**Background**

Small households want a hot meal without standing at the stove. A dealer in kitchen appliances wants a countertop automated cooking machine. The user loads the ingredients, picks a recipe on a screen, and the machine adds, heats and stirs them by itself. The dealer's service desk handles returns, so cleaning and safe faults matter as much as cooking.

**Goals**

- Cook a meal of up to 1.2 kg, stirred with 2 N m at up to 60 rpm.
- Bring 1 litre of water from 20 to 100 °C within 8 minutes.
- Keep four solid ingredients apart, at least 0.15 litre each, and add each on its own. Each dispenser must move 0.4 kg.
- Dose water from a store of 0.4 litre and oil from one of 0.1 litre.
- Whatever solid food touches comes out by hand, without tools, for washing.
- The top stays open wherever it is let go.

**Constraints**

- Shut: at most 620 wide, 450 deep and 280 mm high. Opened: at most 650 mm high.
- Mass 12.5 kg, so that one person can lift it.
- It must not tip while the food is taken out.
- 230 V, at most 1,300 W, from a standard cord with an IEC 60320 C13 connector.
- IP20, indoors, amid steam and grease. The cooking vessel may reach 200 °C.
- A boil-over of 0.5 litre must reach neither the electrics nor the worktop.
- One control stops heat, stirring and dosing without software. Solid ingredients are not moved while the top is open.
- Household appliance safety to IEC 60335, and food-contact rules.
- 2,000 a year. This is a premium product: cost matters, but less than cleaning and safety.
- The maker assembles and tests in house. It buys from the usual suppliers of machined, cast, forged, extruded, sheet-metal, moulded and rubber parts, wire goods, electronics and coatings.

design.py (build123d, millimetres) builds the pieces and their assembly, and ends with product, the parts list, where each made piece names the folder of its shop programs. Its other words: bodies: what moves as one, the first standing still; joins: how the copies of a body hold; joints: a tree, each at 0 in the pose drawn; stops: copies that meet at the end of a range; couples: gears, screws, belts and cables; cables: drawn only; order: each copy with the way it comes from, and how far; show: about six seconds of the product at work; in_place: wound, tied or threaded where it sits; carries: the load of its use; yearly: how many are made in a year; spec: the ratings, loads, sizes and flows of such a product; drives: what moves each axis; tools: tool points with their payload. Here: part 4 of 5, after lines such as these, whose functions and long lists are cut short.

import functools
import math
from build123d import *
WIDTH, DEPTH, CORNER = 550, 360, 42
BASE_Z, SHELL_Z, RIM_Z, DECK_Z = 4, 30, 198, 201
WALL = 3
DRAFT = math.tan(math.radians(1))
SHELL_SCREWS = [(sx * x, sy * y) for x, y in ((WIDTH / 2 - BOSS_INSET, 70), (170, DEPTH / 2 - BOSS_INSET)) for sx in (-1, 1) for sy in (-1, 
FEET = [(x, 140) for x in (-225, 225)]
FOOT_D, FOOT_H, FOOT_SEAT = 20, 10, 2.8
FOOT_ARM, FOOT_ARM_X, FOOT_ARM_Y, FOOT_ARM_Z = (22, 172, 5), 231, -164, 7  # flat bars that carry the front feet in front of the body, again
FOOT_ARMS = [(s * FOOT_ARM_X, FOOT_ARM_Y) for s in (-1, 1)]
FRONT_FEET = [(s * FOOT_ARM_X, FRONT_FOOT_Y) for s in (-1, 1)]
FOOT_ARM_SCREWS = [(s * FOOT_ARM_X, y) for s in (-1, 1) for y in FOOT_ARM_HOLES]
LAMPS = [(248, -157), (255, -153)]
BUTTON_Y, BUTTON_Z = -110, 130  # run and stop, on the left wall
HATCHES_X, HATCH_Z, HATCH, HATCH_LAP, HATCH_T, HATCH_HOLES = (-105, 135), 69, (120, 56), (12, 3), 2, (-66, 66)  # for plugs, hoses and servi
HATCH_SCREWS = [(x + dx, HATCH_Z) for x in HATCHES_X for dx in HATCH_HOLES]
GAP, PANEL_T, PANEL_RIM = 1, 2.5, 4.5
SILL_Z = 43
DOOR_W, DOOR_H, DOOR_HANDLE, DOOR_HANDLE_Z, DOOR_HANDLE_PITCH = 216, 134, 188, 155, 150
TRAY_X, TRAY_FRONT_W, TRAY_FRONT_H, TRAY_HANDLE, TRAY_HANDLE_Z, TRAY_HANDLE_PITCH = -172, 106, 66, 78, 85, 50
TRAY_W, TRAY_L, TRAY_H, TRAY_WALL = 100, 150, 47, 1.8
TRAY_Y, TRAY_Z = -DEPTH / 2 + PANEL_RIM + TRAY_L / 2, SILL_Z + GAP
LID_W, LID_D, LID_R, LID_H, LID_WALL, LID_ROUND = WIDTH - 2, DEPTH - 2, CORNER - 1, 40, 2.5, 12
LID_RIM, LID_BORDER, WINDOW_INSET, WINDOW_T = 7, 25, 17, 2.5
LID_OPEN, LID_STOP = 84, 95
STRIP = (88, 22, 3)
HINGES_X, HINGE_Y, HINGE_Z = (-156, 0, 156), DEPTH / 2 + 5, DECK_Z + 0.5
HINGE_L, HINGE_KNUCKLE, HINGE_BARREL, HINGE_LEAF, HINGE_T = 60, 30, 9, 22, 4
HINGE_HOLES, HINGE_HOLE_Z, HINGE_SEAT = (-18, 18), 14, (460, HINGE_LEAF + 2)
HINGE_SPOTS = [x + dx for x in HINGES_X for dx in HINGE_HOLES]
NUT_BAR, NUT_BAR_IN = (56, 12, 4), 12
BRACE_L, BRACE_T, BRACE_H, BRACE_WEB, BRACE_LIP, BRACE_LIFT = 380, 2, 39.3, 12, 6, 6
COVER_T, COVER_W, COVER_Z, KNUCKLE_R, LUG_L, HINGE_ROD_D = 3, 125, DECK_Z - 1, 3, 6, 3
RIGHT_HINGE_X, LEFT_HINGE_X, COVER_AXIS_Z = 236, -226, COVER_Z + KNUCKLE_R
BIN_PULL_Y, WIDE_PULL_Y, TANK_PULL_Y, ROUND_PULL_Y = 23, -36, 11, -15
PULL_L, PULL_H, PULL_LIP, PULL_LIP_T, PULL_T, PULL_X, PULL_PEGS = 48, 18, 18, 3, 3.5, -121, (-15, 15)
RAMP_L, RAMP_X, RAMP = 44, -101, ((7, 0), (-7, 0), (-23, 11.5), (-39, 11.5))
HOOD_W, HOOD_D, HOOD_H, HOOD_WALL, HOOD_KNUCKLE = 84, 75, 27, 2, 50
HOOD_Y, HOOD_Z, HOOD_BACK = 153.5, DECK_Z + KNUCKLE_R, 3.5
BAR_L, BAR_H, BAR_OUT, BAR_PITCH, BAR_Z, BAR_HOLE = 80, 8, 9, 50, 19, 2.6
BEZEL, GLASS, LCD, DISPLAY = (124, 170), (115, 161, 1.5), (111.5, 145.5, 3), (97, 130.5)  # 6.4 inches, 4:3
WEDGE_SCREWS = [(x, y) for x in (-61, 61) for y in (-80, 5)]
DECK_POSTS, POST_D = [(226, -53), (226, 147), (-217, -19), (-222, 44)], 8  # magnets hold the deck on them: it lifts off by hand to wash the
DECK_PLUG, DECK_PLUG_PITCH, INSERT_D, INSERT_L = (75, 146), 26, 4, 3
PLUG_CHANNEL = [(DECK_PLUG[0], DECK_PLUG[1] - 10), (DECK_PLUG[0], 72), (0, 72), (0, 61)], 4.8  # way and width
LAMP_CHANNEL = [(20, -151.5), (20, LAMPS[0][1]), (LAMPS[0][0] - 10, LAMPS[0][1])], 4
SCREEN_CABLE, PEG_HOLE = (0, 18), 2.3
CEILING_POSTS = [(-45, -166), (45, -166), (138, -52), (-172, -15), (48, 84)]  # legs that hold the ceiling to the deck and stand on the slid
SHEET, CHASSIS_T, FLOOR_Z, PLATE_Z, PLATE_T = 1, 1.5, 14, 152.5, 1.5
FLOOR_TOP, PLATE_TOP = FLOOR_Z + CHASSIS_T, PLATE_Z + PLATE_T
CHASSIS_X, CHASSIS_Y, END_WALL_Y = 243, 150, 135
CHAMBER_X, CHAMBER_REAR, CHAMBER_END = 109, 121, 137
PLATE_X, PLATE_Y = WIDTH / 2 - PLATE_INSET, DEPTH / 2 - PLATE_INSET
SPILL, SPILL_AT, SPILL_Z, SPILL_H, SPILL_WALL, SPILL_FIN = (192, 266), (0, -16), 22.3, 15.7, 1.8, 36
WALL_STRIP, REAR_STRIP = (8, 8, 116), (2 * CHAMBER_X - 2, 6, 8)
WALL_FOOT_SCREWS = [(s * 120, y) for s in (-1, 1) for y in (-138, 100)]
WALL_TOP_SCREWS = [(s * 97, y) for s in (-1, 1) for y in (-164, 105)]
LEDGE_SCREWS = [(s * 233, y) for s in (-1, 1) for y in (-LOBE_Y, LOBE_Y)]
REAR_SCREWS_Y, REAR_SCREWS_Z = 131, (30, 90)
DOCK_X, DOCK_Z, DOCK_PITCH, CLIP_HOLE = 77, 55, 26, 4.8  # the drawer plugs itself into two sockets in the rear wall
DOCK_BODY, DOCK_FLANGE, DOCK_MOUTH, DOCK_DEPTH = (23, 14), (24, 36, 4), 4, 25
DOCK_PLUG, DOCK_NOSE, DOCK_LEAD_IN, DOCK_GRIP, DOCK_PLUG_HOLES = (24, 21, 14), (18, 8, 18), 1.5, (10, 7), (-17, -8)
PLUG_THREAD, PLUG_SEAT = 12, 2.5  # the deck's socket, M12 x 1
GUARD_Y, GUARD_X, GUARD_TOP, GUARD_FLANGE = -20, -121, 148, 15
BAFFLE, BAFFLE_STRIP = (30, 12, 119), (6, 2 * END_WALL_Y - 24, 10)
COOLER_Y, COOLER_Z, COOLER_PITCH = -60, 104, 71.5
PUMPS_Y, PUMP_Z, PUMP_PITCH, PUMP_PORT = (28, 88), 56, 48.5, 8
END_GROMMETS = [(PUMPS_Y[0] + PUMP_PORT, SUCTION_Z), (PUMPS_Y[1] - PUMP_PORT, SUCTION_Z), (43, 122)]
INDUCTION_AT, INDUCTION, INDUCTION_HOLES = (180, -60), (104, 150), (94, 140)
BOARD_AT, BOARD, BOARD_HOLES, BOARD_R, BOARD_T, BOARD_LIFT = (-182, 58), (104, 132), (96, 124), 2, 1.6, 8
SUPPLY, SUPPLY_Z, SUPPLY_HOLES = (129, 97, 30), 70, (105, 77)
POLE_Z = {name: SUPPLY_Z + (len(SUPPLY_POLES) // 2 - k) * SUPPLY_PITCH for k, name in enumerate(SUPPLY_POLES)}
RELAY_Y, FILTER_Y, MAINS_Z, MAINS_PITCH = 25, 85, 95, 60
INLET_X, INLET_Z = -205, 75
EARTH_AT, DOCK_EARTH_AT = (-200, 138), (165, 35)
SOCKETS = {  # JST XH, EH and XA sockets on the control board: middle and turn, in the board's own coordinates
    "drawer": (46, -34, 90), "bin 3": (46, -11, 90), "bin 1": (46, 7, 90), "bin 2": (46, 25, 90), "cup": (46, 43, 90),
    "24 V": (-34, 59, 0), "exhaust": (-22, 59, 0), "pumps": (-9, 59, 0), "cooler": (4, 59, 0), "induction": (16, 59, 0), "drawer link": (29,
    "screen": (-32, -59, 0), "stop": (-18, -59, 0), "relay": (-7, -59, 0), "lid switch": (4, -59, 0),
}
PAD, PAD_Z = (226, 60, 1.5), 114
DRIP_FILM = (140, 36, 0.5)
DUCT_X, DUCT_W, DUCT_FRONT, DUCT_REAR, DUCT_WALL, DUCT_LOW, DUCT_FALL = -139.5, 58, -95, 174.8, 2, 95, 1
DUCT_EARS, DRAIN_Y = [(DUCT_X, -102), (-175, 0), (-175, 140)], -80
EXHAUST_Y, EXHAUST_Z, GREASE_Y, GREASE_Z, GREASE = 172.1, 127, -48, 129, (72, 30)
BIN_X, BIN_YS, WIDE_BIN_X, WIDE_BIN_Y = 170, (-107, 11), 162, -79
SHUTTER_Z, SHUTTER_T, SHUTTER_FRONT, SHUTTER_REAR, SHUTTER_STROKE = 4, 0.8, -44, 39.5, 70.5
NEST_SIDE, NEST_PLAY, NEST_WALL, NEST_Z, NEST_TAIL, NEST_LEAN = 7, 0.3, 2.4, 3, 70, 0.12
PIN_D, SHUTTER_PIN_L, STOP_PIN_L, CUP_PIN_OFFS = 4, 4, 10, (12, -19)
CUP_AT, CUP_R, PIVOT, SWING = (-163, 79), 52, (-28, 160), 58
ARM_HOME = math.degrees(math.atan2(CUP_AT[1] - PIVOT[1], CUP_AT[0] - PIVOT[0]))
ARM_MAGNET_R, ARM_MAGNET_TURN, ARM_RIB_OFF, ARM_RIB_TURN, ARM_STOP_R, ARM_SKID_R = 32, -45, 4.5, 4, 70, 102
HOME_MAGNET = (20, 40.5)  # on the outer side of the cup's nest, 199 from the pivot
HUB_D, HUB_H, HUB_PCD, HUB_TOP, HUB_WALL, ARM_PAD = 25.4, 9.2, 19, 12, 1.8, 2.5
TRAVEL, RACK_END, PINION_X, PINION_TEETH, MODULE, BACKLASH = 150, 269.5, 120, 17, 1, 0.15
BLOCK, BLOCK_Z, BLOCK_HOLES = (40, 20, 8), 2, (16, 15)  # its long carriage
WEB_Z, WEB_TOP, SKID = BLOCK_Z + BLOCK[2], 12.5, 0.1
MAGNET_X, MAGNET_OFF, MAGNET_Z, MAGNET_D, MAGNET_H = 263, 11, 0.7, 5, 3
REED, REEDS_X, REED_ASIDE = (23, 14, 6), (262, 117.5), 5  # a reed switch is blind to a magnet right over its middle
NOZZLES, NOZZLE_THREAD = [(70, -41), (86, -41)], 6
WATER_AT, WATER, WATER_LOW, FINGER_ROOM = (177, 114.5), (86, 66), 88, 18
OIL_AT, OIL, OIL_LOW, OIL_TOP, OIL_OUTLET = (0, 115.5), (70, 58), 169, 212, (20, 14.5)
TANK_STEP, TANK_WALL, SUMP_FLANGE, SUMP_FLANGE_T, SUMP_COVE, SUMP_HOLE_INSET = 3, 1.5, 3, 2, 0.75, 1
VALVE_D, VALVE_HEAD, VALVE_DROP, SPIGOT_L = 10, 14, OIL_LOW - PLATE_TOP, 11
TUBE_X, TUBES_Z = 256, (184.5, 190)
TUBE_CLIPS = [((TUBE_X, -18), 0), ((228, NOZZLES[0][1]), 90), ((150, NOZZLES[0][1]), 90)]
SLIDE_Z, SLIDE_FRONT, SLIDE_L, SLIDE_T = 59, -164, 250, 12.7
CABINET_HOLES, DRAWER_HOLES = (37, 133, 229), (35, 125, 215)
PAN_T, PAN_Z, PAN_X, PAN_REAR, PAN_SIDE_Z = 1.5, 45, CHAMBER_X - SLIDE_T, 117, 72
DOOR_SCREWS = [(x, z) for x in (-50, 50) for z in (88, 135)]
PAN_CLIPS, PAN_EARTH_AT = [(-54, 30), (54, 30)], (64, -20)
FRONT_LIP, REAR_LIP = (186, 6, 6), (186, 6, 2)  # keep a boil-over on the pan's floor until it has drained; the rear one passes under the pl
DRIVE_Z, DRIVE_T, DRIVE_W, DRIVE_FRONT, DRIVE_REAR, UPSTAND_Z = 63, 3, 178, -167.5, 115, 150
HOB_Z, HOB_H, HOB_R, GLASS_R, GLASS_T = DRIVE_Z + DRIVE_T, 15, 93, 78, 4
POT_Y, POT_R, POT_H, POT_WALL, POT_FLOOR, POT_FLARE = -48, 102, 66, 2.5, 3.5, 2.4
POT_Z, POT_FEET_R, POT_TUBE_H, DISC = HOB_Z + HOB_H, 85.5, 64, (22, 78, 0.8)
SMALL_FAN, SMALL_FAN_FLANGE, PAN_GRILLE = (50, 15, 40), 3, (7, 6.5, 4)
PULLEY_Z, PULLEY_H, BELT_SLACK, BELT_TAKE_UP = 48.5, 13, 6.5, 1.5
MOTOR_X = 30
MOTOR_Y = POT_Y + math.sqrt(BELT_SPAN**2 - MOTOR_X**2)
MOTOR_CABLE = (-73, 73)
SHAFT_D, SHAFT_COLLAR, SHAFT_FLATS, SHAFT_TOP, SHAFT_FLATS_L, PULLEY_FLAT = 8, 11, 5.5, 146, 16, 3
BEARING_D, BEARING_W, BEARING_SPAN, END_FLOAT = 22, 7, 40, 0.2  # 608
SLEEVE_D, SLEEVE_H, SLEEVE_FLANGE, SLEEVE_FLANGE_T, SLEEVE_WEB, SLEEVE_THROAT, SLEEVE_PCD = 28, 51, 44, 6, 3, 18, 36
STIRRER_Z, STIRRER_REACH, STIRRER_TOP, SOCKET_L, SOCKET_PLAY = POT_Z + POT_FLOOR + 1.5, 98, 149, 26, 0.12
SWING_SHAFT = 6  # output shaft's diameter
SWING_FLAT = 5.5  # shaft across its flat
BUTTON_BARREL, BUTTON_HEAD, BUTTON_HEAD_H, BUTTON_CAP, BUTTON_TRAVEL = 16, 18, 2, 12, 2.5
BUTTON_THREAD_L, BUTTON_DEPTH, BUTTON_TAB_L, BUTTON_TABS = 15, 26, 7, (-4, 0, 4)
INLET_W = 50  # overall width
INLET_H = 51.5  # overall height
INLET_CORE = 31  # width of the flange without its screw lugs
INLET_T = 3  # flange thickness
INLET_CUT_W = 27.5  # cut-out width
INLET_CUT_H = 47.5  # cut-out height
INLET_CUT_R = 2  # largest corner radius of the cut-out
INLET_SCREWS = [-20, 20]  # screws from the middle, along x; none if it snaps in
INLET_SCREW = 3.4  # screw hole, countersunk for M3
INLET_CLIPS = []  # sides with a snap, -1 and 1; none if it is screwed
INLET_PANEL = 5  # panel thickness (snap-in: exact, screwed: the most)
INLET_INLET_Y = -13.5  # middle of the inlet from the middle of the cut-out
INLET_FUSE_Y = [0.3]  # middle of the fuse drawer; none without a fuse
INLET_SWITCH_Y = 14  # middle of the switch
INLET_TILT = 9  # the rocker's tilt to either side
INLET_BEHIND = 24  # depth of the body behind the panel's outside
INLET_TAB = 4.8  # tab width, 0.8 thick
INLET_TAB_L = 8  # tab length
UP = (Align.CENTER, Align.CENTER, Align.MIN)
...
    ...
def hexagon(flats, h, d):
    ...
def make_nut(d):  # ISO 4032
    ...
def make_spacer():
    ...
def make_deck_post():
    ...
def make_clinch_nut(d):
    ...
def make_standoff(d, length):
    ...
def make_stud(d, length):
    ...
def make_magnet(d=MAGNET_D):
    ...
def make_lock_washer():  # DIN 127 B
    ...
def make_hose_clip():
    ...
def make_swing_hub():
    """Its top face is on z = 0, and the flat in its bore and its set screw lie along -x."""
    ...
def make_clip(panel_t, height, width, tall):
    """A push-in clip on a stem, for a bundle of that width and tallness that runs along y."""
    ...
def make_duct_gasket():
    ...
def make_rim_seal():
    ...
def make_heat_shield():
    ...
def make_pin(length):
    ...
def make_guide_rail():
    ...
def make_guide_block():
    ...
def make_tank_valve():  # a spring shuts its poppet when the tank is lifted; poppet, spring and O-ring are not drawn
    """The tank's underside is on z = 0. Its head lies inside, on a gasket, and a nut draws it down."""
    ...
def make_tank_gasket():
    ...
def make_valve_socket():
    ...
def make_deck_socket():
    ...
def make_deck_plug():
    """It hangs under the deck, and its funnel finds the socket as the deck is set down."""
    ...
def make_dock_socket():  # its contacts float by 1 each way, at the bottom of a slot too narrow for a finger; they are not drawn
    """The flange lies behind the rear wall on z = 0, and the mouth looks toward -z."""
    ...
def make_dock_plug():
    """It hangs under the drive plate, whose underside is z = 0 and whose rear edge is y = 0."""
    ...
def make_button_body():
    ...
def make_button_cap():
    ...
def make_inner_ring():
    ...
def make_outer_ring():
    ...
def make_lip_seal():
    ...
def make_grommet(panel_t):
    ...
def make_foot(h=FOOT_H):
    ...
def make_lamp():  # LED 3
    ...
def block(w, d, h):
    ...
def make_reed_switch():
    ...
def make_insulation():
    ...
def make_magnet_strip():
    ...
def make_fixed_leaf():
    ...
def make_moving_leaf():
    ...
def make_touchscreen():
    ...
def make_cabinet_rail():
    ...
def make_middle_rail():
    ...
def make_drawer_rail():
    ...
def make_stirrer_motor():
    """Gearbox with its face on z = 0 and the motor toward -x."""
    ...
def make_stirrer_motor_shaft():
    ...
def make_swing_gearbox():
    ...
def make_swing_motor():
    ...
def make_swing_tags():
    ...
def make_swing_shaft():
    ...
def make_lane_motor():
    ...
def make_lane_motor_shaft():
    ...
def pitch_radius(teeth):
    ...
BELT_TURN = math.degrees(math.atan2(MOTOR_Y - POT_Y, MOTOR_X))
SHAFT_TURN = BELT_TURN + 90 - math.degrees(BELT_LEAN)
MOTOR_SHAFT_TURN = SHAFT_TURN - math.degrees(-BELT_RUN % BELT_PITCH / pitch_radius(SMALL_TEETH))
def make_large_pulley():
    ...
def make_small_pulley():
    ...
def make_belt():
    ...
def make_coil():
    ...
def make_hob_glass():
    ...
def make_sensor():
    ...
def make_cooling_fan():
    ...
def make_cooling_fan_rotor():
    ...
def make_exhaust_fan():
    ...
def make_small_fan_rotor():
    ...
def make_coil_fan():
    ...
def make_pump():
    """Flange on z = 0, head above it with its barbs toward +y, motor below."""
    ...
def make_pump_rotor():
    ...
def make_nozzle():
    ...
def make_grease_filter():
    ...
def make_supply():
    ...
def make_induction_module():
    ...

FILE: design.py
def flanged_box(size, rows):
    with BuildPart() as part:
        Box(*size, align=UP)
        with BuildSketch():
            SlotCenterToCenter(MAINS_PITCH, 10)
        extrude(amount=1.5)
        with Locations((0, 0, size[2])), GridLocations((size[0] - 16) / (rows - 1), 16, rows, 2):
            Box(6.3, 0.8, 8, align=UP)  # tabs
        bore([(s * MAINS_PITCH / 2, 0) for s in (-1, 1)], 0, 1.5, 3.4)
    return part.part


def make_relay():
    return flanged_box((50, 34, 30), 3)


def make_mains_filter():
    return flanged_box((48, 44, 28), 2)


def make_inlet_inlet():
    floor = INLET_T - 16.5  # the pins stand on it
    with BuildPart() as inlet:
        with BuildSketch():
            RectangleRounded(INLET_CORE, INLET_H, 2)
            for x in INLET_SCREWS:
                with Locations((x, 0)):
                    Circle(INLET_W / 2 - abs(x))
            make_hull()
        extrude(amount=INLET_T)
        with BuildSketch():
            RectangleRounded(INLET_CUT_W - 0.4, INLET_CUT_H - 0.4, INLET_CUT_R + 0.3)
        extrude(amount=-INLET_BEHIND)
        with BuildSketch(Plane.XY.offset(INLET_T)):
            with Locations((0, INLET_INLET_Y)):
                Polygon((-12.3, -8.3), (12.3, -8.3), (12.3, 3.3), (7.3, 8.3), (-7.3, 8.3), (-12.3, 3.3), align=None)
        extrude(amount=-16.5, mode=Mode.SUBTRACT)
        with Locations((-7, INLET_INLET_Y - 2, floor - 0.5), (7, INLET_INLET_Y - 2, floor - 0.5), (0, INLET_INLET_Y + 2, floor - 0.5)):
            Box(2, 4, 15.5, align=(Align.CENTER, Align.CENTER, Align.MIN))
        with Locations((-7, INLET_INLET_Y - 2, -INLET_BEHIND), (7, INLET_INLET_Y - 2, -INLET_BEHIND), (0, INLET_INLET_Y + 2, -INLET_BEHIND), *[(x, INLET_SWITCH_Y + y, -INLET_BEHIND) for x in (-4, 4) for y in (-3.5, 3.5)]):
            Box(0.8, INLET_TAB, 2 * INLET_TAB_L)
        with Locations((0, INLET_SWITCH_Y, INLET_T)):
            Box(19.2, 13, 18, mode=Mode.SUBTRACT)  # the rocker's well
        for x in INLET_SCREWS:
            with Locations((x, 0, INLET_T)):
                CounterSinkHole(INLET_SCREW / 2, 3.2)
        for side in INLET_CLIPS:  # snaps that spring out behind the panel
            with BuildSketch(Plane.XZ):
                Polygon((side * (INLET_CUT_W / 2 - 0.5), -INLET_PANEL - 0.1), (side * (INLET_CUT_W / 2 + 1), -INLET_PANEL - 0.1), (side * (INLET_CUT_W / 2 - 0.5), -INLET_PANEL - 7), align=None)
            extrude(amount=4, both=True)
        for y in INLET_FUSE_Y:
            with BuildSketch(Plane.XY.offset(INLET_T)):
                with Locations((0, y)):
                    Rectangle(24, 8)
                    Rectangle(23, 7, mode=Mode.SUBTRACT)
                with Locations((0, y - 3)):
                    Rectangle(7, 2)  # notch to pull the drawer out
            extrude(amount=-1.5, mode=Mode.SUBTRACT)
    return inlet.part


def make_inlet_rocker():
    with BuildPart() as rocker:
        with BuildSketch(Plane.XZ):
            Polygon((-8.8, 3.2), (0, 1.8), (8.8, 3.2), (8.2, -3), (-8.2, -3), align=None)
        extrude(amount=6.3, both=True)
    return rocker.part.moved(Location((0, INLET_SWITCH_Y, INLET_T - 1), (0, -INLET_TILT, 0)))


def make_earth_lug():
    with BuildPart() as lug:
        add(ring(8, 4.3, 0, 0.8))
        with Locations((3.5, 0, 0)):
            Box(6, 4, 0.8, align=(Align.MIN, Align.CENTER, Align.MIN))
        with Locations((8, 0, 0)):
            Box(8, 4, 4, align=(Align.MIN, Align.CENTER, Align.MIN))
    return lug.part


# Places

PX, NX, PY, NY, PZ, NZ = (1, 0, 0), (-1, 0, 0), (0, 1, 0), (0, -1, 0), (0, 0, 1), (0, 0, -1)


def level(spots, z, way=PZ):
    return [facing((x, y, z), way, PX) for x, y in spots]


def on_side(x, spots, way):
    return [facing((x, y, z), way, PY) for y, z in spots]


def on_front(y, spots, way):
    return [facing((x, y, z), way, PX) for x, z in spots]


def slide_holes(side, x, holes, way):
    return on_side(side * x, [(SLIDE_FRONT + y, SLIDE_Z) for y in holes], (side * way, 0, 0))


def point(place, *at):
    return [round(v, 3) for v in (place * Location(at or (0, 0, 0))).position]


def direction(place, way):
    return [round(b - a, 3) for a, b in zip(point(place), point(place, *way))]


SIDES = (1, -1)
FLIP = Rotation(180, 0, 0)
HINGE_TURN = Location((0, HINGE_Y, HINGE_Z), (-LID_OPEN, 0, 0))
LID = HINGE_TURN * Location((0, -HINGE_Y, DECK_Z - HINGE_Z))
LINER_SLOPE = Vector(0, LID_BORDER - LID_RIM, LINER_H).normalized()
STRIP_PLACE = facing(Vector(0, LID_RIM - LID_D / 2, 0) + LINER_SLOPE * (STRIP[1] / 2 + 2), (0, LINER_SLOPE.Z, -LINER_SLOPE.Y), PX)
BRACE = Location((0, BRACE_Y, BRACE_Z), (-math.degrees(BRACE_LEAN), 0, 0))
COVERS = [
    *(Location((RIGHT_HINGE_X, y, COVER_AXIS_Z)) for y, _ in RIGHT_COVERS),
    *(Location((LEFT_HINGE_X, y, COVER_AXIS_Z), 180) for y in (WIDE_BIN_Y, CUP_AT[1])),
]
PULLS = [place * Location((PULL_X, y, COVER_T - KNUCKLE_R)) for place, y in zip(COVERS, (BIN_PULL_Y, BIN_PULL_Y, TANK_PULL_Y, WIDE_PULL_Y))]
HOOD = Location((0, HOOD_Y, HOOD_Z), 90)
HOOD_FRONT = HOOD * facing((-HOOD_BACK - HOOD_D + (BAR_Z + KNUCKLE_R) * DRAFT, 0, BAR_Z), (-1, 0, DRAFT), PY)
DOOR, TRAY_FRONT = (facing((x, -DEPTH / 2, SILL_Z), NY, PX) for x in (0, TRAY_X))
RAILS = [facing((s * CHAMBER_X, SLIDE_FRONT, SLIDE_Z), (-s, 0, 0), NY) for s in SIDES]
PUMPS = [facing((CHASSIS_X, y, PUMP_Z), PX, PY) for y in PUMPS_Y]
COOLER, EXHAUST = facing((END_WALL_X - 25, COOLER_Y, COOLER_Z), PX, PY), facing((DUCT_X, EXHAUST_Y, EXHAUST_Z), NY, PX)  # the first blows into the bays, so that no steam gets in
COIL_FAN = facing((*COIL_FAN_AT, DRIVE_Z), NZ, PX)
BUTTON = facing((-WIDTH / 2, BUTTON_Y, BUTTON_Z), NX, PY)
DOCKS = on_front(CHAMBER_REAR + SHEET, [(s * DOCK_X, DOCK_Z) for s in SIDES], PY)
DOCK_PLUGS = level([(s * DOCK_X, DRIVE_REAR) for s in SIDES], DRIVE_Z)
VALVE_SOCKETS = [Location((*WATER_AT, SUMP_FLOOR)), Location((*OIL_DROP, PLATE_TOP))]
VALVES = [place * Location((0, 0, VALVE_DROP)) for place in VALVE_SOCKETS]
SWING_PLACE, INLET = Location((*PIVOT, PLATE_Z), 180), facing((INLET_X, DEPTH / 2, INLET_Z), PY, NX)
MOTOR = facing((MOTOR_X, MOTOR_Y, HOB_Z), NZ, PX)
SHAFT, MOTOR_PULLEY = Location((0, POT_Y, PULLEY_Z), SHAFT_TURN), Location((MOTOR_X, MOTOR_Y, PULLEY_Z), MOTOR_SHAFT_TURN)
BEARINGS = [Location((0, POT_Y, z)) for z in (HOB_Z + END_FLOAT, HOB_Z + BEARING_SPAN - BEARING_W)]
BOARD_Z = FLOOR_Z + BOARD_LIFT
LANE_REEDS = [place * Location((x - home, w / 2 + MAGNET_OFF - REED_ASIDE, -PLATE_T - REED[2]), 90) for place, home, w, _, _ in LANES for x in REEDS_X]
SWING_REEDS = [  # at home, under the magnet on the nest, and at the pot, under the one by the hub
    NESTS[3] * Location((HOME_MAGNET[0], HOME_MAGNET[1] - REED_ASIDE, -PLATE_T - REED[2]), 90),
    Location((*polar(ARM_MAGNET_R, ARM_HOME + ARM_MAGNET_TURN + SWING, (PIVOT[0] - REED_ASIDE, PIVOT[1])), PLATE_Z - REED[2])),
]
LID_REED_Y = -163
HUB = ARM_PLACE * Location((0, 0, HUB_TOP))
EARTHS = [  # each stud's foot, turned toward its wire, and the thickness of its sheet
    (Location((*EARTH_AT, FLOOR_Z)), CHASSIS_T), (Location((*DOCK_EARTH_AT, FLOOR_Z), 180), CHASSIS_T), (Location((*PAN_EARTH_AT, PAN_Z), 90), PAN_T),
]
HOSE_ENDS = [
    *((TUBE_X, y + s * PUMP_PORT, PUMP_Z + 20) for y in PUMPS_Y for s in (-1, 1)), *((*at, PLATE_TOP + 12) for at in NOZZLES),
    (*WATER_AT, SUMP_FLOOR - 12), (*OIL_DROP, PLATE_TOP - 12),
]

if __name__ == "__main__":
    assembly = Compound(children=[
        Location() * make_base(),  # Base-1
        Location() * make_shell(),  # Shell-1
        *[p * make_tapping_screw(3.5, 13) for p in level(SHELL_SCREWS, SHELL_Z + WALL)],  # Shell screw
        *[p * make_foot() for p in level(FEET, FOOT_H)],  # Foot
        *[p * make_button_screw(4, 10) for p in level(FEET, FOOT_H - FOOT_SEAT, NZ) + level(FOOT_ARM_SCREWS, FOOT_ARM_Z, NZ)],  # Foot screw
        *[Location((*at, FOOT_ARM_Z)) * make_foot_arm() for at in FOOT_ARMS],  # Foot arm
        *[p * make_foot(FOOT_ARM_Z) for p in level(FRONT_FEET, FOOT_ARM_Z)],  # Front foot
        *[p * make_button_screw(4, 6) for p in level(FRONT_FEET, FOOT_ARM_Z - FOOT_SEAT, NZ)],  # Front foot screw
        Location() * make_chassis(),  # Chassis-1
        *[p * make_clinch_nut(4) for p in level(FEET + FOOT_ARM_SCREWS, FLOOR_TOP)],  # Foot nut
        *[p * make_clinch_nut(3) for p in level(WALL_FOOT_SCREWS, FLOOR_Z, NZ) + level(LEDGE_SCREWS, PLATE_Z - CHASSIS_T, NZ)],  # Chassis nut
        *[p * make_standoff(3, BOARD_LIFT) for p in level(BOARD_POSTS + INDUCTION_POSTS, FLOOR_Z)],  # Board standoff
        Location((*BOARD_AT, BOARD_Z)) * make_control_board(),  # Control board-1
        Location((*INDUCTION_AT, BOARD_Z)) * make_induction_module(),  # Induction module-1
        *[p * make_button_screw(3, 6) for p in level(BOARD_POSTS + INDUCTION_POSTS, BOARD_Z + BOARD_T)],  # Board screw
        *[p * make_stud(4, 10) for p, _ in EARTHS],  # Earth stud
        *[p * Location((0, 0, t)) * make_earth_lug() for p, t in EARTHS],  # Earth lug
        *[p * Location((0, 0, t + 0.8)) * make_lock_washer() for p, t in EARTHS],  # Earth washer
        *[p * Location((0, 0, t + 1.7)) * make_nut(4) for p, t in EARTHS],  # Earth nut
        Location() * make_chamber_floor(),  # Chamber floor-1
        Location((*SPILL_AT, SPILL_Z)) * make_spill_pan(),  # Spill pan-1
        *[p * make_grommet(CHASSIS_T) for p in on_side(END_WALL_X, END_GROMMETS, PX)],  # End grommet
        *[Location((CHASSIS_X + BAFFLE[0] / 2, s * (END_WALL_Y - BAFFLE[1] / 2), SHELL_Z + WALL)) * block(*BAFFLE) for s in SIDES],  # Air baffle
        Location((CHASSIS_X + BAFFLE_STRIP[0] / 2, 0, SHELL_Z - 3.5)) * block(*BAFFLE_STRIP),  # Baffle strip-1
        Location() * make_guard(),  # Guard-1
        *[p * make_clinch_nut(3) for p in level(GUARD_SCREWS, FLOOR_TOP + CHASSIS_T) + on_side(CHASSIS_T - END_WALL_X, GUARD_SIDE_SCREW, PX)],  # Guard nut
        *[p * make_button_screw(3, 6) for p in level(GUARD_SCREWS, FLOOR_Z, NZ) + on_side(-CHASSIS_X, GUARD_SIDE_SCREW, NX)],  # Guard screw
        facing((-END_WALL_X, RELAY_Y, MAINS_Z), PX, PZ) * make_relay(),  # Relay-1
        facing((-END_WALL_X, FILTER_Y, MAINS_Z), PX, PZ) * make_mains_filter(),  # Mains filter-1
        *[p * make_clinch_nut(3) for p in on_side(-CHASSIS_X, MAINS_SCREWS, NX) + on_side(END_WALL_X, PUMP_SCREWS, NX)],  # End wall nut
        *[p * make_button_screw(3, 6) for p in on_side(1.5 - END_WALL_X, MAINS_SCREWS, PX) + on_side(CHASSIS_X + 2, PUMP_SCREWS, PX)],  # End wall screw
        *[p * make_pump() for p in PUMPS],  # Pump
        *[p * make_pump_rotor() for p in PUMPS],  # Pump rotor
        COOLER * make_cooling_fan(),  # Cooling fan-1
        COOLER * make_cooling_fan_rotor(),  # Cooling fan rotor-1
        *[p * make_clinch_nut(4) for p in on_side(CHASSIS_X, COOLER_SCREWS, PX)],  # Fan nut
        *[p * make_button_screw(4, 30) for p in on_side(END_WALL_X - 25, COOLER_SCREWS, NX)],  # Fan screw
        Location((TRAY_X, TRAY_Y, TRAY_Z)) * make_cradle(),  # Cradle-1
        *[p * make_tapping_screw(2.9, 9.5) for p in level(CRADLE_SCREWS, FLOOR_Z, NZ)],  # Cradle screw
        Location() * make_right_wall(),  # Right wall-1
        Location() * make_left_wall(),  # Left wall-1
        Location() * make_rear_wall(),  # Rear wall-1
        *[p * make_button_screw(3, 6) for p in level(WALL_FOOT_SCREWS, FLOOR_TOP + SHEET)],  # Wall screw
        *[p * make_clinch_nut(3) for s in SIDES for p in level([q for q in WALL_TOP_SCREWS if q[0] * s > 0], PLATE_Z - SHEET, NZ)],  # Wall nut
        *[p * make_clinch_nut(3) for s in SIDES for p in on_side(s * (CHAMBER_X - SHEET), [(REAR_SCREWS_Y, z) for z in REAR_SCREWS_Z], (-s, 0, 0))],  # Rear nut
        *[p * make_button_screw(3, 6) for s in SIDES for p in on_side(s * (CHAMBER_X + SHEET), [(REAR_SCREWS_Y, z) for z in REAR_SCREWS_Z], (s, 0, 0))],  # Rear screw
        DOCKS[0] * make_dock_socket(),  # Coil socket-1
        DOCKS[1] * make_dock_socket(),  # Drawer socket-1
        *[p * make_button_screw(3, 5) for p in on_front(CHAMBER_REAR, DOCK_SCREWS, NY)],  # Socket screw
        DOCK_PLUGS[0] * make_dock_plug(),  # Coil plug-1
        DOCK_PLUGS[1] * make_dock_plug(),  # Drawer plug-1
        *[p * make_button_screw(3, 6) for p in level(PLUG_SCREWS, HOB_Z)],  # Plug screw
        Location((*DECK_PLUG, PLATE_TOP)) * make_deck_socket(),  # Deck socket-1
        Location((*DECK_PLUG, PLATE_Z)) * FLIP * hexagon(15, 3, PLUG_THREAD),  # Socket nut-1
        Location((*DECK_PLUG, PLATE_TOP + PLUG_SEAT)) * make_deck_plug(),  # Deck plug-1
        *[p * make_button_screw(3, 5) for p in level(DECK_PLUG_SCREWS, INSERT_Z - 2, NZ)],  # Deck plug screw
        *[Location((s * (CHAMBER_X + SHEET + WALL_STRIP[0] / 2), -PLATE_Y, SHELL_Z + 6)) * block(*WALL_STRIP) for s in SIDES],  # Wall strip
        Location((0, CHAMBER_REAR - REAR_STRIP[1] / 2, PLATE_Z + 1 - REAR_STRIP[2])) * block(*REAR_STRIP),  # Rear strip-1
        facing((CHAMBER_X + SHEET, POT_Y, PAD_Z), PX, PY) * make_insulation(),  # Insulation-1
        facing((-CHAMBER_X, GREASE_Y, GREASE_Z), PX, PY) * make_grease_filter(),  # Grease filter-1
        facing((0, CHAMBER_REAR + SHEET, SUPPLY_Z), PY, PX) * make_supply(),  # Power supply-1
        Location((0, CHAMBER_REAR + SHEET + DRIP_FILM[1] / 2, SUPPLY_Z + SUPPLY[1] / 2)) * block(*DRIP_FILM),  # Drip film-1
        *[p * make_button_screw(3, 4) for p in on_front(CHAMBER_REAR, SUPPLY_SCREWS, NY)],  # Supply screw
        INLET * make_inlet_inlet(),  # Mains inlet-1
        INLET * make_inlet_rocker(),  # Mains rocker-1
        *[p * make_countersunk_screw(3, 12) for p in on_front(DEPTH / 2 + INLET_T + 0.15, [(INLET_X + x, INLET_Z) for x in INLET_SCREWS], PY)],  # Inlet screw
        *[p * make_nut(3) for p in on_front(DEPTH / 2 - shell_wall(INLET_Z), [(INLET_X + x, INLET_Z) for x in INLET_SCREWS], NY)],  # Inlet nut
        BUTTON * make_button_body(),  # Stop button-1
        BUTTON * make_button_cap(),  # Stop button cap-1
        BUTTON * Location((0, 0, -shell_wall(BUTTON_Z - BUTTON_HEAD / 2))) * FLIP * hexagon(BUTTON_HEAD, 3, BUTTON_BARREL),  # Button nut-1
        *[p * ring(4, 3, -4, 0) for p in on_front(DEPTH / 2, HATCH_SCREWS, PY)],  # Hatch insert
        *[p * make_hatch() for p in on_front(DEPTH / 2, [(x, HATCH_Z) for x in HATCHES_X], PY)],  # Hatch
        *[p * make_button_screw(3, 6) for p in on_front(DEPTH / 2 + HATCH_T, HATCH_SCREWS, PY)],  # Hatch screw
        Location() * make_slide_plate(),  # Slide plate-1
        *[p * make_button_screw(3, 5) for p in level(WALL_TOP_SCREWS + LEDGE_SCREWS, PLATE_TOP)],  # Plate screw
        Location() * make_rim_seal(),  # Rim seal-1
        Location((0, 0, PLATE_TOP)) * make_drip_mat(),  # Drip mat-1
        *[p * make_grommet(PLATE_T) for p in level(TUBE_RISERS, PLATE_Z)],  # Plate grommet
        *[p * make_nozzle() for p in level(NOZZLES, PLATE_TOP)],  # Nozzle
        *[p * hexagon(8, 2, NOZZLE_THREAD) for p in level(NOZZLES, PLATE_Z, NZ)],  # Nozzle nut
        *[Location((*at, PLATE_TOP), turn) * make_clip(PLATE_T, sum(TUBES_Z) / 2 - PLATE_TOP, 5.4, 11) for at, turn in TUBE_CLIPS],  # Tube clip
        *[Location(at) * make_hose_clip() for at in HOSE_ENDS],  # Hose clip
        Location() * make_duct(),  # Duct-1
        facing((DUCT_X, DUCT_REAR - 0.5, EXHAUST_Z), PY, NX) * make_duct_gasket(),  # Duct gasket-1
        *[p * make_stud(3, 8) for p in level(DUCT_EARS, PLATE_TOP, NZ)],  # Duct stud
        *[p * make_nut(3) for p in level(DUCT_EARS, PLATE_Z - 2.5, NZ)],  # Duct nut
        EXHAUST * make_exhaust_fan(),  # Exhaust fan-1
        EXHAUST * make_small_fan_rotor(),  # Exhaust fan rotor-1
        NESTS[0] * make_carrier(),  # Carrier-1
        NESTS[1] * make_rear_carrier(),  # Rear carrier-1
        NESTS[2] * make_wide_carrier(),  # Wide carrier-1
        *[p * make_bin() for p in NESTS[:2]],  # Bin
        NESTS[2] * make_wide_bin(),  # Wide bin-1
        *[p * make_wiper() for p in NESTS[:2]],  # Wiper
        NESTS[2] * make_wide_wiper(),  # Wide wiper-1
        *[p * make_shutter() for p in (*NESTS[:2], NESTS[3])],  # Shutter
        NESTS[2] * make_wide_shutter(),  # Wide shutter-1
        *[p * make_pin(SHUTTER_PIN_L) for p in level(SHUTTER_PINS, PLATE_Z)],  # Shutter pin
        *[p * make_pin(STOP_PIN_L) for p in level(STOP_PINS, PLATE_Z)],  # Stop pin
        *[p * make_guide_rail() for p in GUIDES],  # Guide rail
        *[p * make_guide_block() for p in BLOCKS],  # Guide block
        *[p * make_button_screw(4, 6) for p in level(GUIDE_SCREWS, PLATE_Z, NZ)],  # Guide screw
        *[p * make_button_screw(3, 5) for p in level(spots(BLOCKS, *corners(BLOCK_HOLES)), PLATE_TOP + WEB_TOP)],  # Carrier screw
        *[p * Location((0, 0, -PLATE_T)) * make_lane_motor() for p in PINIONS],  # Bin motor
        *[p * Location((0, 0, -PLATE_T), PINION_TURN) * make_lane_motor_shaft() for p in PINIONS],  # Bin motor shaft
        *[p * make_cap_screw(2, 5) for p in level(LANE_MOTOR_SPOTS, PLATE_TOP)],  # Bin motor screw
        *[p * Location((0, 0, PINION_Z), PINION_TURN) * make_pinion() for p in PINIONS],  # Pinion
        *[place * Location((MAGNET_X - home, w / 2 + MAGNET_OFF, MAGNET_Z)) * make_magnet() for place, home, w, _, _ in LANES],  # Magnet
        ARM_PLACE * Location((*polar(ARM_MAGNET_R, ARM_MAGNET_TURN), MAGNET_Z)) * make_magnet(),  # Magnet-4
        NESTS[3] * Location((*HOME_MAGNET, NEST_Z)) * make_magnet(),  # Magnet-5
        *[p * make_reed_switch() for p in LANE_REEDS + SWING_REEDS],  # Limit switch
        SWING_PLACE * make_swing_gearbox(),  # Swing gearbox-1
        SWING_PLACE * make_swing_motor(),  # Swing motor-1
        SWING_PLACE * make_swing_tags(),  # Swing motor tags-1
        ARM_PLACE * Location((0, 0, -PLATE_T), 180) * make_swing_shaft(),  # Swing motor shaft-1
        *[p * make_button_screw(3, 5) for p in level(SWING_SPOTS, PLATE_TOP)],  # Swing motor screw
        HUB * make_swing_hub(),  # Swing hub-1
        HUB * facing((SWING_SHAFT / 2 - SWING_FLAT - 6, 0, -HUB_H / 2), NX) * make_set_screw(3),  # Hub set screw-1
        ARM_PLACE * make_swing_arm(),  # Swing arm-1
        *[HUB * p * make_button_screw(3, 8) for p in level(HUB_HOLES, ARM_PAD)],  # Arm screw
        NESTS[3] * make_cup(),  # Cup-1
        NESTS[3] * make_cup_wiper(),  # Cup wiper-1

        *[p * make_stud(3, 8) for p in level(DECK_POSTS, PLATE_Z)],  # Spacer stud
        *[p * make_deck_post() for p in level(DECK_POSTS, PLATE_TOP)],  # Deck post
        *[p * make_spacer() for p in level(CEILING_POSTS, PLATE_TOP)],  # Spacer
        Location((0, 0, CEILING_Z)) * make_ceiling(),  # Ceiling-1
        Location((0, 0, CEILING_Z + SHEET)) * make_heat_shield(),  # Heat shield-1
        Location((*WATER_AT, 0)) * make_sump(),  # Sump-1
        *[p * make_valve_socket() for p in VALVE_SOCKETS],  # Valve socket
        *[p * Location((0, 0, -t)) * FLIP * hexagon(13, 3, VALVE_D) for p, t in zip(VALVE_SOCKETS, (TANK_WALL, PLATE_T))],  # Valve nut
        *[p * make_tank_valve() for p in VALVES],  # Tank valve
        *[p * make_tank_gasket() for p in VALVES],  # Tank gasket
        *[p * FLIP * hexagon(13, 3, VALVE_D) for p in VALVES],  # Tank nut
        Location((*WATER_AT, 0)) * make_water_tank(),  # Water tank-1
        Location((*OIL_AT, 0)) * make_oil_tank(),  # Oil tank-1
        Location() * make_deck(),  # Deck-1
        *[p * make_magnet(POST_D) for p in level(DECK_POSTS, CEILING_Z)],  # Deck magnet
        *[p * ring(INSERT_D, 3, -INSERT_L, 0) for p in level(CEILING_POSTS + DECK_PLUG_SCREWS, INSERT_Z, NZ)],  # Deck insert
        Location((0, 0, DECK_Z)) * make_screen_surround(),  # Screen surround-1
        Location((0, 0, DECK_Z)) * SCREEN_PLANE.offset(-GLASS[2]).location * make_touchscreen(),  # Touchscreen-1
        *[p * make_tapping_screw(2.9, 9.5) for p in level(WEDGE_SCREWS, RIM_Z, NZ)],  # Surround screw
        *[p * make_lamp() for p in level(LAMPS, RIM_Z - 1)],  # Lamp
        Location((0, LID_REED_Y, RIM_Z - REED[2]), 90) * make_reed_switch(),  # Lid switch-1
        Location((*SCREEN_CABLE, RIM_Z)) * make_grommet(DECK_Z - RIM_Z),  # Deck grommet-1
        *[p * make_bin_cover() for p in COVERS[:2]],  # Bin cover
        COVERS[2] * make_tank_cover(),  # Tank cover-1
        COVERS[3] * make_wide_cover(),  # Wide cover-1
        COVERS[4] * make_round_cover(),  # Round cover-1
        *[p * make_pull() for p in PULLS],  # Pull
        COVERS[4] * Location((RAMP_X, ROUND_PULL_Y, COVER_T - KNUCKLE_R)) * make_round_pull(),  # Round pull-1
        facing((RIGHT_HINGE_X, (RIGHT_LUGS[0] + RIGHT_LUGS[-1]) / 2, COVER_AXIS_Z), PY) * make_right_hinge_rod(),  # Right hinge rod-1
        facing((LEFT_HINGE_X, WIDE_BIN_Y, COVER_AXIS_Z), PY) * make_wide_hinge_rod(),  # Wide hinge rod-1
        facing((LEFT_HINGE_X, CUP_AT[1], COVER_AXIS_Z), PY) * make_round_hinge_rod(),  # Round hinge rod-1
        facing((0, HOOD_Y, HOOD_Z), PX) * make_hood_hinge_rod(),  # Hood hinge rod-1
        HOOD * make_hood(),  # Hood-1
        HOOD_FRONT * make_hood_bar(),  # Hood bar-1
        *[HOOD_FRONT * Location((s * BAR_PITCH / 2, 0, -HOOD_WALL)) * FLIP * make_tapping_screw(2.2, 6.5) for s in SIDES],  # Bar screw
        *[Location((x, HINGE_Y, HINGE_Z)) * make_fixed_leaf() for x in HINGES_X],  # Hinge fixed leaf
        *[HINGE_TURN * Location((x, 0, 0)) * make_moving_leaf() for x in HINGES_X],  # Hinge moving leaf
        *[p * make_standoff(3, BRACE_LIFT) for p in level(BRACE_POSTS, PLATE_Z)],  # Brace standoff
        BRACE * make_brace(),  # Hinge brace-1
        *[BRACE * p * make_clinch_nut(4) for p in on_front(BRACE_WEB - BRACE_T, [(x, BRACE_NUT_Z) for x in HINGE_SPOTS], NY)],  # Brace nut
        *[p * make_button_screw(3, 6) for p in level(BRACE_POSTS, BRACE_Z + BRACE_T)],  # Brace screw
        *[LID * p * make_nut_bar() for p in on_front(DEPTH / 2 - NUT_BAR_IN - 0.11, [(x, LID_HOLE_Z) for x in HINGES_X], NY)],  # Nut bar
        *[p * make_button_screw(4, 12) for p in on_front(DEPTH / 2 + HINGE_T, [(x, HINGE_Z - HINGE_HOLE_Z) for x in HINGE_SPOTS], PY)],  # Hinge screw
        *[LID * p * make_button_screw(4, 20) for p in on_front(DEPTH / 2 + HINGE_T, [(x, LID_HOLE_Z) for x in HINGE_SPOTS], PY)],  # Lid screw
        LID * make_lid_frame(),  # Lid frame-1
        LID * make_lid_liner(),  # Lid liner-1
        LID * Location((0, 0, WINDOW_Z)) * make_window(),  # Window-1
        LID * STRIP_PLACE * make_magnet_strip(),  # Magnet strip-1
        *[p * make_cabinet_rail() for p in RAILS],  # Cabinet rail
        *[p * make_middle_rail() for p in RAILS],  # Middle rail
        *[p * make_drawer_rail() for p in RAILS],  # Drawer rail
        *[p * make_clinch_nut(4) for s in SIDES for p in slide_holes(s, CHAMBER_X + SHEET, CABINET_HOLES, 1)],  # Cabinet rail nut
        *[p * make_button_screw(4, 6) for s in SIDES for p in slide_holes(s, CHAMBER_X - 1, CABINET_HOLES, -1)],  # Cabinet rail screw
        *[p * make_clinch_nut(4) for s in SIDES for p in slide_holes(s, PAN_X - PAN_T, DRAWER_HOLES, -1)],  # Drawer rail nut
        *[p * make_button_screw(4, 6) for s in SIDES for p in slide_holes(s, PAN_X + 1, DRAWER_HOLES, 1)],  # Drawer rail screw
        Location() * make_pan(),  # Pan-1
        Location((0, SLIDE_FRONT + FRONT_LIP[1] / 2, PAN_Z + PAN_T)) * block(*FRONT_LIP),  # Front lip-1
        Location((0, PAN_REAR - REAR_LIP[1] / 2, PAN_Z + PAN_T)) * block(*REAR_LIP),  # Rear lip-1
        *[p * make_standoff(4, DRIVE_Z - PAN_Z) for p in level(HOB_SCREWS + MOTOR_COVER_SCREWS, PAN_Z)],  # Pan standoff
        *[p * make_clip(PAN_T, DOCK_Z - PAN_Z - PAN_T, 7.6, 7.6) for p in level(PAN_CLIPS, PAN_Z + PAN_T)],  # Pan clip
        DOOR * make_door(),  # Door-1
        DOOR * Location((0, DOOR_HANDLE_Z - SILL_Z, 0)) * make_door_handle(),  # Door handle-1
        *[p * make_tapping_screw(2.9, 9.5) for p in on_front(PANEL_T - DEPTH / 2, [(s * DOOR_HANDLE_PITCH / 2, DOOR_HANDLE_Z) for s in SIDES], PY)],  # Handle screw
        *[p * make_tapping_screw(2.9, 9.5) for p in on_front(DRIVE_FRONT + DRIVE_T, DOOR_SCREWS, PY)],  # Door screw
        Location((0, 0, DRIVE_Z)) * make_drive_plate(),  # Drive plate-1
        Location((*MOTOR_CABLE, DRIVE_Z)) * make_grommet(DRIVE_T),  # Motor grommet-1
        *[p * make_stud(3, 10) for p in level(COIL_FAN_STUDS, HOB_Z, NZ)],  # Coil fan stud
        COIL_FAN * make_coil_fan(),  # Coil fan-1
        COIL_FAN * make_small_fan_rotor(),  # Coil fan rotor-1
        *[p * make_nut(3) for p in level(COIL_FAN_STUDS, DRIVE_Z - SMALL_FAN_FLANGE, NZ)],  # Coil fan nut
        Location((0, POT_Y, HOB_Z)) * make_sleeve(),  # Sleeve-1
        *[p * make_countersunk_screw(3, 8) for p in level(SLEEVE_SCREWS, DRIVE_Z, NZ)],  # Sleeve screw
        *[p * make_outer_ring() for p in BEARINGS],  # Bearing outer ring
        *[p * make_inner_ring() for p in BEARINGS],  # Bearing inner ring
        Location((0, POT_Y, HOB_Z + BEARING_SPAN + SLEEVE_WEB)) * make_lip_seal(),  # Lip seal-1
        SHAFT * make_stirrer_shaft(),  # Stirrer shaft-1
        SHAFT * make_large_pulley(),  # Large pulley-1
        MOTOR_PULLEY * make_small_pulley(),  # Small pulley-1
        *[p * facing((PULLEY_FLAT + 6, 0, PULLEY_H / 2), PX) * make_set_screw(4) for p in (SHAFT, MOTOR_PULLEY)],  # Set screw
        Location((0, POT_Y, PULLEY_Z + PULLEY_H / 2), BELT_TURN) * make_belt(),  # Belt-1
        MOTOR * make_stirrer_motor(),  # Stirrer motor-1
        MOTOR * Rotation(0, 0, -MOTOR_SHAFT_TURN) * make_stirrer_motor_shaft(),  # Stirrer motor shaft-1
        *[p * make_button_screw(4, 8) for p in level(MOTOR_SCREWS, DRIVE_Z, NZ)],  # Motor screw
        Location((MOTOR_X, MOTOR_Y, HOB_Z)) * make_motor_cover(),  # Motor cover-1
        Location((0, POT_Y, HOB_Z)) * make_hob(),  # Hob-1
        *[p * make_button_screw(4, 12) for p in level(HOB_SCREWS + MOTOR_COVER_SCREWS, HOB_Z + 3)],  # Hob screw
        Location((0, POT_Y, HOB_Z + 2)) * make_coil(),  # Coil-1
        *[Location((x, POT_Y + y, HOB_Z + 2)) * make_sensor() for x, y in SENSORS[:2]],  # Thermistor
        Location((SENSORS[2][0], POT_Y + SENSORS[2][1], HOB_Z + 2)) * make_sensor(),  # Thermal fuse-1
        Location((0, POT_Y, POT_Z - GLASS_T)) * make_hob_glass(),  # Hob glass-1
        Location((0, POT_Y, POT_Z)) * make_pot(),  # Pot-1
        Location((0, POT_Y, POT_Z)) * make_pot_disc(),  # Pot disc-1
        Location((0, POT_Y, STIRRER_Z), SHAFT_TURN) * make_stirrer(),  # Stirrer-1
        Location((TRAY_X, TRAY_Y, TRAY_Z)) * make_tray(),  # Tray-1
        TRAY_FRONT * make_tray_front(),  # Tray front-1
        TRAY_FRONT * Location((0, TRAY_HANDLE_Z - SILL_Z, 0)) * make_tray_handle(),  # Tray handle-1
        *[p * make_tapping_screw(2.9, 16) for p in on_front(PANEL_RIM + TRAY_WALL + 0.08 - DEPTH / 2, [(TRAY_X + s * TRAY_HANDLE_PITCH / 2, TRAY_HANDLE_Z) for s in SIDES], PY)],  # Tray screw
    ])


# Product


def copies(name, first, last=None):
    """The first so many copies of a piece, or those from first to last."""
    return [f"{name}-{k}" for k in (range(1, first + 1) if last is None else range(first, last + 1))]


def one(*names):
    return [f"{name}-1" for name in names]


def made(name, material, finish, **more):
    return {name: {"folder": name.lower().replace(" ", "_"), "material": material, "finish": finish, **more}}


def bought(names, what, material=None, finish=None, grams=None, **more):
    facts = {key: value for key, value in dict(material=material, finish=finish, grams=grams).items() if value}
    return {name: {"bought": what, **facts, **more} for name in names.split(", ")}


def tapped(d, spots, z0, z1):
    return [{"male": False, "d": d, "pitch": {2: 0.4, 3: 0.5, 4: 0.7}[d], "from": [x, y, z0], "to": [x, y, z1]} for x, y in spots]


def fine_thread(d, male, z0, z1):
    """A thread of pitch 1 on a part's own axis."""
    return [{"male": male, "d": d, "pitch": 1, "from": [0, 0, z0], "to": [0, 0, z1]}]


def set_screw_thread(teeth):
    return [{"male": False, "d": 4, "pitch": 0.7, "from": [pitch_radius(teeth) - 2.7, 0, PULLEY_H / 2], "to": [SHAFT_D / 2, 0, PULLEY_H / 2]}]


def joined(names, host, how):
    return [[name, host, how] for name in names]


def put(names, way=PZ, travel=30):
    return {"put": names, "from": list(way), "travel": travel}


def group(name, *steps):
    return {"group": name, "steps": list(steps)}


def begin(*names):
    return {"put": list(names)}


def hinge(name, on, place, way, **more):
    return {"name": name, "type": "hinge", "on": on, "moves": name, "at": point(place), "axis": direction(place, way), **more}


def slide(name, on, place, way, travel, **more):
    return {"name": name, "type": "slide", "on": on, "moves": name, "at": point(place), "axis": direction(place, way), "range": [0, travel], **more}


def dispense(k, turn, others):
    joint, (opens, end, shuts) = list(STROKES.items())[k - 1]
    moves = ((opens, 0), (end, SHUTTER_STROKE), (shuts, SHUTTER_STROKE), (0, 0))
    return [
        {"move": {joint: at, f"shutter {k}": gap, "stirrer": 360 * turn + 90 * n, **others}, "seconds": 0.25, "steady": True}
        for n, (at, gap) in enumerate(moves, 1)
    ]


def run(d, points, body):
    """Points and directions along straight runs whose corners are bent to 3.3 diameters."""
    points = [Vector(p) for p in points]
    ways = [(b - a).normalized() for a, b in zip(points, points[1:])]
    marks = [(points[0], ways[0])]
    for corner, a, b in zip(points[1:], ways, ways[1:]):
        reach = 3.3 * d * math.tan(math.radians(a.get_angle(b)) / 2)
        marks += [(corner - a * reach, a), (corner + b * reach, b)]
    marks.append((points[-1], ways[-1]))
    return [[body, [round(v, 1) for v in p], [round(v, 3) for v in w]] for p, w in marks]


def cable(d, finish, *points, body="frame"):
    return {"d": d, "finish": finish, "through": run(d, points, body)}


def pair(first, *points, spread=0):
    """The two leads of a switch, side by side; spread parts them further, to reach pins that are no neighbours."""
    return [cable(1.2, GREY_LEAD, *moved([Vector(first) + (0, side * spread, 0), *points], Vector(0.9, 0.9, 0.9) * side)) for side in SIDES]


def moved(points, by):
    return [Vector(p) + by for p in points]


def socket(name, z, shift=0):
    """From a socket on the control board straight up to height z."""
    x, y, turn = SOCKETS[name]
    x, y = polar(shift, turn, (BOARD_AT[0] + x, BOARD_AT[1] + y))
    return [(x, y, BOARD_Z + BOARD_T), (x, y, z)]


def behind(name, y, z, x, shift=0):
    """From a socket to the bay behind the chamber, and along it to x."""
    start = socket(name, z, shift)
    return [*start, (start[0][0], y, z), (x, y, z)]


def to_dock(start, x, y):
    """From a point in the left bay along the chamber's wall at x, and round its end at y into the side of the drawer's socket."""
    _, y0, z = start[-1]
    return [*start, (x, y0 + 24, z), (x, y, z), (DOCK_SIDE, y, z)]


def to_deck(start, shift=0):
    """From a point over the control board to the underside of the deck's socket."""
    z = start[-1][2]
    x, y = DECK_PLUG[0] + 46 - z, DECK_PLUG[1]
    way = [(-159, start[-1][1], z), (-159, 162, z), (x, 157, z), (x, 157, 110), (x, y, 130), (x, y, PLATE_TOP - 10)]
    return [*start, *moved(way, (shift, shift, 0))]


def under_deck(way, z, shift=0):
    """Along a channel; shift moves the lead to its left."""
    return [(x + shift, y - shift, z) for x, y in way]


def into_screen(x, y, z):
    """From height z up through the deck's grommet, to the back of the touchscreen."""
    return [(x, SCREEN_CABLE[1] + y, z), (x, SCREEN_CABLE[1] + y, 215), (x, 4, 215)]


def lid_lead(shift):
    """From the deck's plug through its channel, and between felt and deck to the lid switch."""
    x = shift - 10
    way = [(shift, 36), (x, 26), (x, LID_REED_Y + shift), (1 - REED[1] / 2, LID_REED_Y + shift)]
    return cable(1, GREY_LEAD, *under_deck([DECK_PLUG, *PLUG_CHANNEL[0][1:]], UNDER_DECK, shift), *under_deck(way, UNDER_DECK))


def screen_lead(across, up):
    """One of the screen's four cores, from the deck's plug through its channel."""
    way = [*under_deck([DECK_PLUG, *PLUG_CHANNEL[0][1:]], INSERT_Z + 1, across), *into_screen(1 + across, 0, INSERT_Z + 1)]
    return cable(0.9, BLACK_LEAD, *moved(way, Vector(0, up, up)))


def lamp_lead(shift):
    """From the first lamp through its channel, and between felt and deck to the touchscreen."""
    (x, y), way = LAMPS[0], LAMP_CHANNEL[0]
    start = [(x, y + shift, CEILING_Z), (way[-1][0], y + shift, UNDER_DECK), *[(a + shift, b + shift, UNDER_DECK) for a, b in (way[1], (way[1][0], -10), (-1.5, 0), (-1.5, 5))]]
    return cable(1, GREY_LEAD, *start, (shift - 1.5, 9, INSERT_Z + 1), *into_screen(shift - 1.5, -1.5, INSERT_Z + 1))


def button_lead(side):
    """From a tab of the stop button over the guard, and down toward the control board."""
    y, x = BUTTON_Y + BUTTON_TABS[-1] * side, side - 220
    return [(BUTTON_DEPTH + BUTTON_TAB_L - 1 - WIDTH / 2, y, BUTTON_Z), (x, y, BUTTON_Z), (x, y, GUARD_TOP + 2), (x, -8, GUARD_TOP + 2), (x, -8, 46)]


def from_plug(side, dx, dz):
    """A core of the drawer's harness, dx and dz off the bundle's middle, from the plug's cord grip through the clip on the pan."""
    x, y = PAN_CLIPS[side > 0]
    way = [(side * DOCK_X, GRIP_Y), (side * DOCK_X, GRIP_Y - 6), (x, 68 if side < 0 else 54), (x, y - 5)]
    return moved([(a, b, DOCK_Z) for a, b in way], (dx, -side * dx / 2, dz))


def mains(side):
    """One core of the mains wiring, live or neutral."""
    pin, switch, x = INLET_X + 7 * side, INLET_X + 4 * side, 4 * side - 188
    at_filter, at_relay, supply_z, z = FILTER_Y - 8 * side, RELAY_Y + 8 * side, SUPPLY_Z + 14.25 - 4.75 * side, 79.5 + 1.5 * side
    supply_y, pole = 160 + 2 * side, POLE_Z["L" if side > 0 else "N"]
    return [
        cable(2.5, MAINS_LEAD[side], *way)
        for way in (
            [(pin, INLET_TABS_Y, 59.5), (pin, 136, 59.5), (switch, 136, 85.5), (switch, INLET_TABS_Y, 85.5)],
            [(switch, INLET_TABS_Y, 92.5), (switch, 132, 92.5), (x, 115, 79), (x, at_filter, 79), (TAB_X, at_filter, 79)],
            [(TAB_X, at_filter, 111), (x - 8 * side, at_filter, 111), (x - 8 * side, at_relay, 112), (TAB_X + 2, at_relay, 112)],
            [(TAB_X, at_filter, 111), (-176, at_filter, 107), (-176, supply_y, supply_z), (-56, supply_y, pole), (-56, 144, pole)],
            [(TAB_X + 2, at_relay, 78), (-178, at_relay, z), (-178, 172, z), (140, 172, z), (165 + 2 * side, 140, 42), (180 + 4 * side, 40, 29), (180 + 4 * side, 5, 29)],
        )
    ]


def limit_leads(reed, *points):
    """From a limit switch to the plug at the foot of its lane's motor."""
    x, y = PINION_SPOTS[reed // 2]
    pins = x + math.copysign(4, x), y + (-3 if reed % 2 else 3)
    return pair(under(LANE_REEDS[reed], REED_FOOT), *points, (*pins, MOTOR_FOOT - 8), (*pins, MOTOR_FOOT + 1.5))


def under(place, z):
    return (*point(place)[:2], z)


WHITE, GREY, DARK, ORANGE = "#f1ecee plastic", "#85807c plastic", "#4b4947 plastic", "#ee6a3c plastic"
BLACK_LEAD, GREY_LEAD, EARTH_LEAD, TUBE = "black rubber", "grey plastic", "green plastic", "white silicone"
MAINS_LEAD = {1: "brown plastic", -1: "blue plastic"}
CASE, STEEL, ALUMINIUM, ACETAL = "PC-ABS V0", "stainless steel 304", "aluminium 5052-H32", "acetal (POM)"
HARD_WIRE, SINTERED = "stainless spring steel 301", "sintered stainless steel"
HINGE = "friction hinge 60 x 44 with a stop at 95 degrees, 1 N m, for M4"
BALL_SLIDE = "stainless ball-bearing drawer slide 35 x 250, full extension, with hold-in detent, out stop and release lever, 25 kg"
STIRRER_MOTOR = "worm gear motor 24 V 28 W, 120 rpm, 1.1 N m, 58 x 40, shaft 8 mm, with Hall encoder"
SWING_DRIVE = "worm gear motor 12 V 2 rpm, 2.2 N m, 46 x 32, shaft 6 mm"
MAINS_INLET = "IEC appliance inlet with switch and fuse, C14, 10 A, screwed"
BIN_MOTOR = "planetary gear motor 16 mm, 12 V, 30 rpm, 0.2 N m, with shaft seal"
LINEAR_GUIDE = "stainless profile rail and carriage, miniature 9, long carriage, rail 190 long and tapped M4 from below, sealed and washable, with solid food-grade (H1) lubricant"
STOP_BUTTON = "panel push button 16 mm, latching, flush, 3 A"
COIL_FAN_UNIT = "axial fan with brushless motor, 50 x 50 x 15, open corners, 24 V 1.5 W, 21 m3/h, IP68, to 85 C"
CONNECTORS = {"Coil": "2 poles and leading earth, 25 A 1000 V", "Drawer": "18 poles, two of them short for an interlock, 2 A"}
PUMP = "peristaltic pump with DC motor, 12 V 5 W, 100 mL/min, for 3 x 5 food-grade silicone tube"
COOLING_FAN, EXHAUST_FAN = "axial fan with brushless motor, 80 x 80 x 25, 24 V 2.4 W, 64 m3/h", "axial fan with brushless motor, 50 x 50 x 15, 24 V 1.5 W, 21 m3/h, IP68"
COVER_NAMES = ["front cover", "middle cover", "tank cover", "left cover", "round cover"]
COVER_COPIES = [*copies("Bin cover", 2), *one("Tank cover", "Wide cover", "Round cover")]
PULL_COPIES = [*copies("Pull", 4), "Round pull-1"]
COVER_STOPS, HOOD_STOP = (183, 183, 183, 182.5, 182.5), 99
CARRIERS, SHUTTERS = one("Carrier", "Rear carrier", "Wide carrier", "Swing arm"), [*copies("Shutter", 2), "Wide shutter-1", "Shutter-3"]
BINS, WIPERS = [*copies("Bin", 2), *one("Wide bin", "Cup")], [*copies("Wiper", 2), *one("Wide wiper", "Cup wiper")]
STROKES = {  # where each dispenser's shutter starts to open, the end of its stroke, and where the shutter starts to shut on the way back
    **{f"bin {k}": (TRAVEL - SHUTTER_STROKE, TRAVEL, SHUTTER_STROKE) for k in (1, 2, 3)}, "cup": (SWING / 2, SWING, 27),
}
MOTOR_FOOT, REED_FOOT = PLATE_Z - 46, PLATE_Z - REED[2] + 1
LID_DOWN, LID_BACK = direction(LID, NZ), direction(LID, PY)
DOCK_SIDE, DOCK_FOOT, DOCK_LEADS_Y = 1 - DOCK_X - DOCK_BODY[0] / 2, DOCK_Z - DOCK_BODY[1] / 2 + 1, CHAMBER_END + 6
GRIP_Y, UNDER_DECK = DRIVE_REAR - DOCK_PLUG[1] - DOCK_GRIP[1] + 2, RIM_Z - 0.5
TAB_X, INLET_TABS_Y = 36 - END_WALL_X, DEPTH / 2 - INLET_BEHIND - INLET_TAB_L

product = {
    "name": "Countertop automated cooking machine",
    "yearly": 2000,
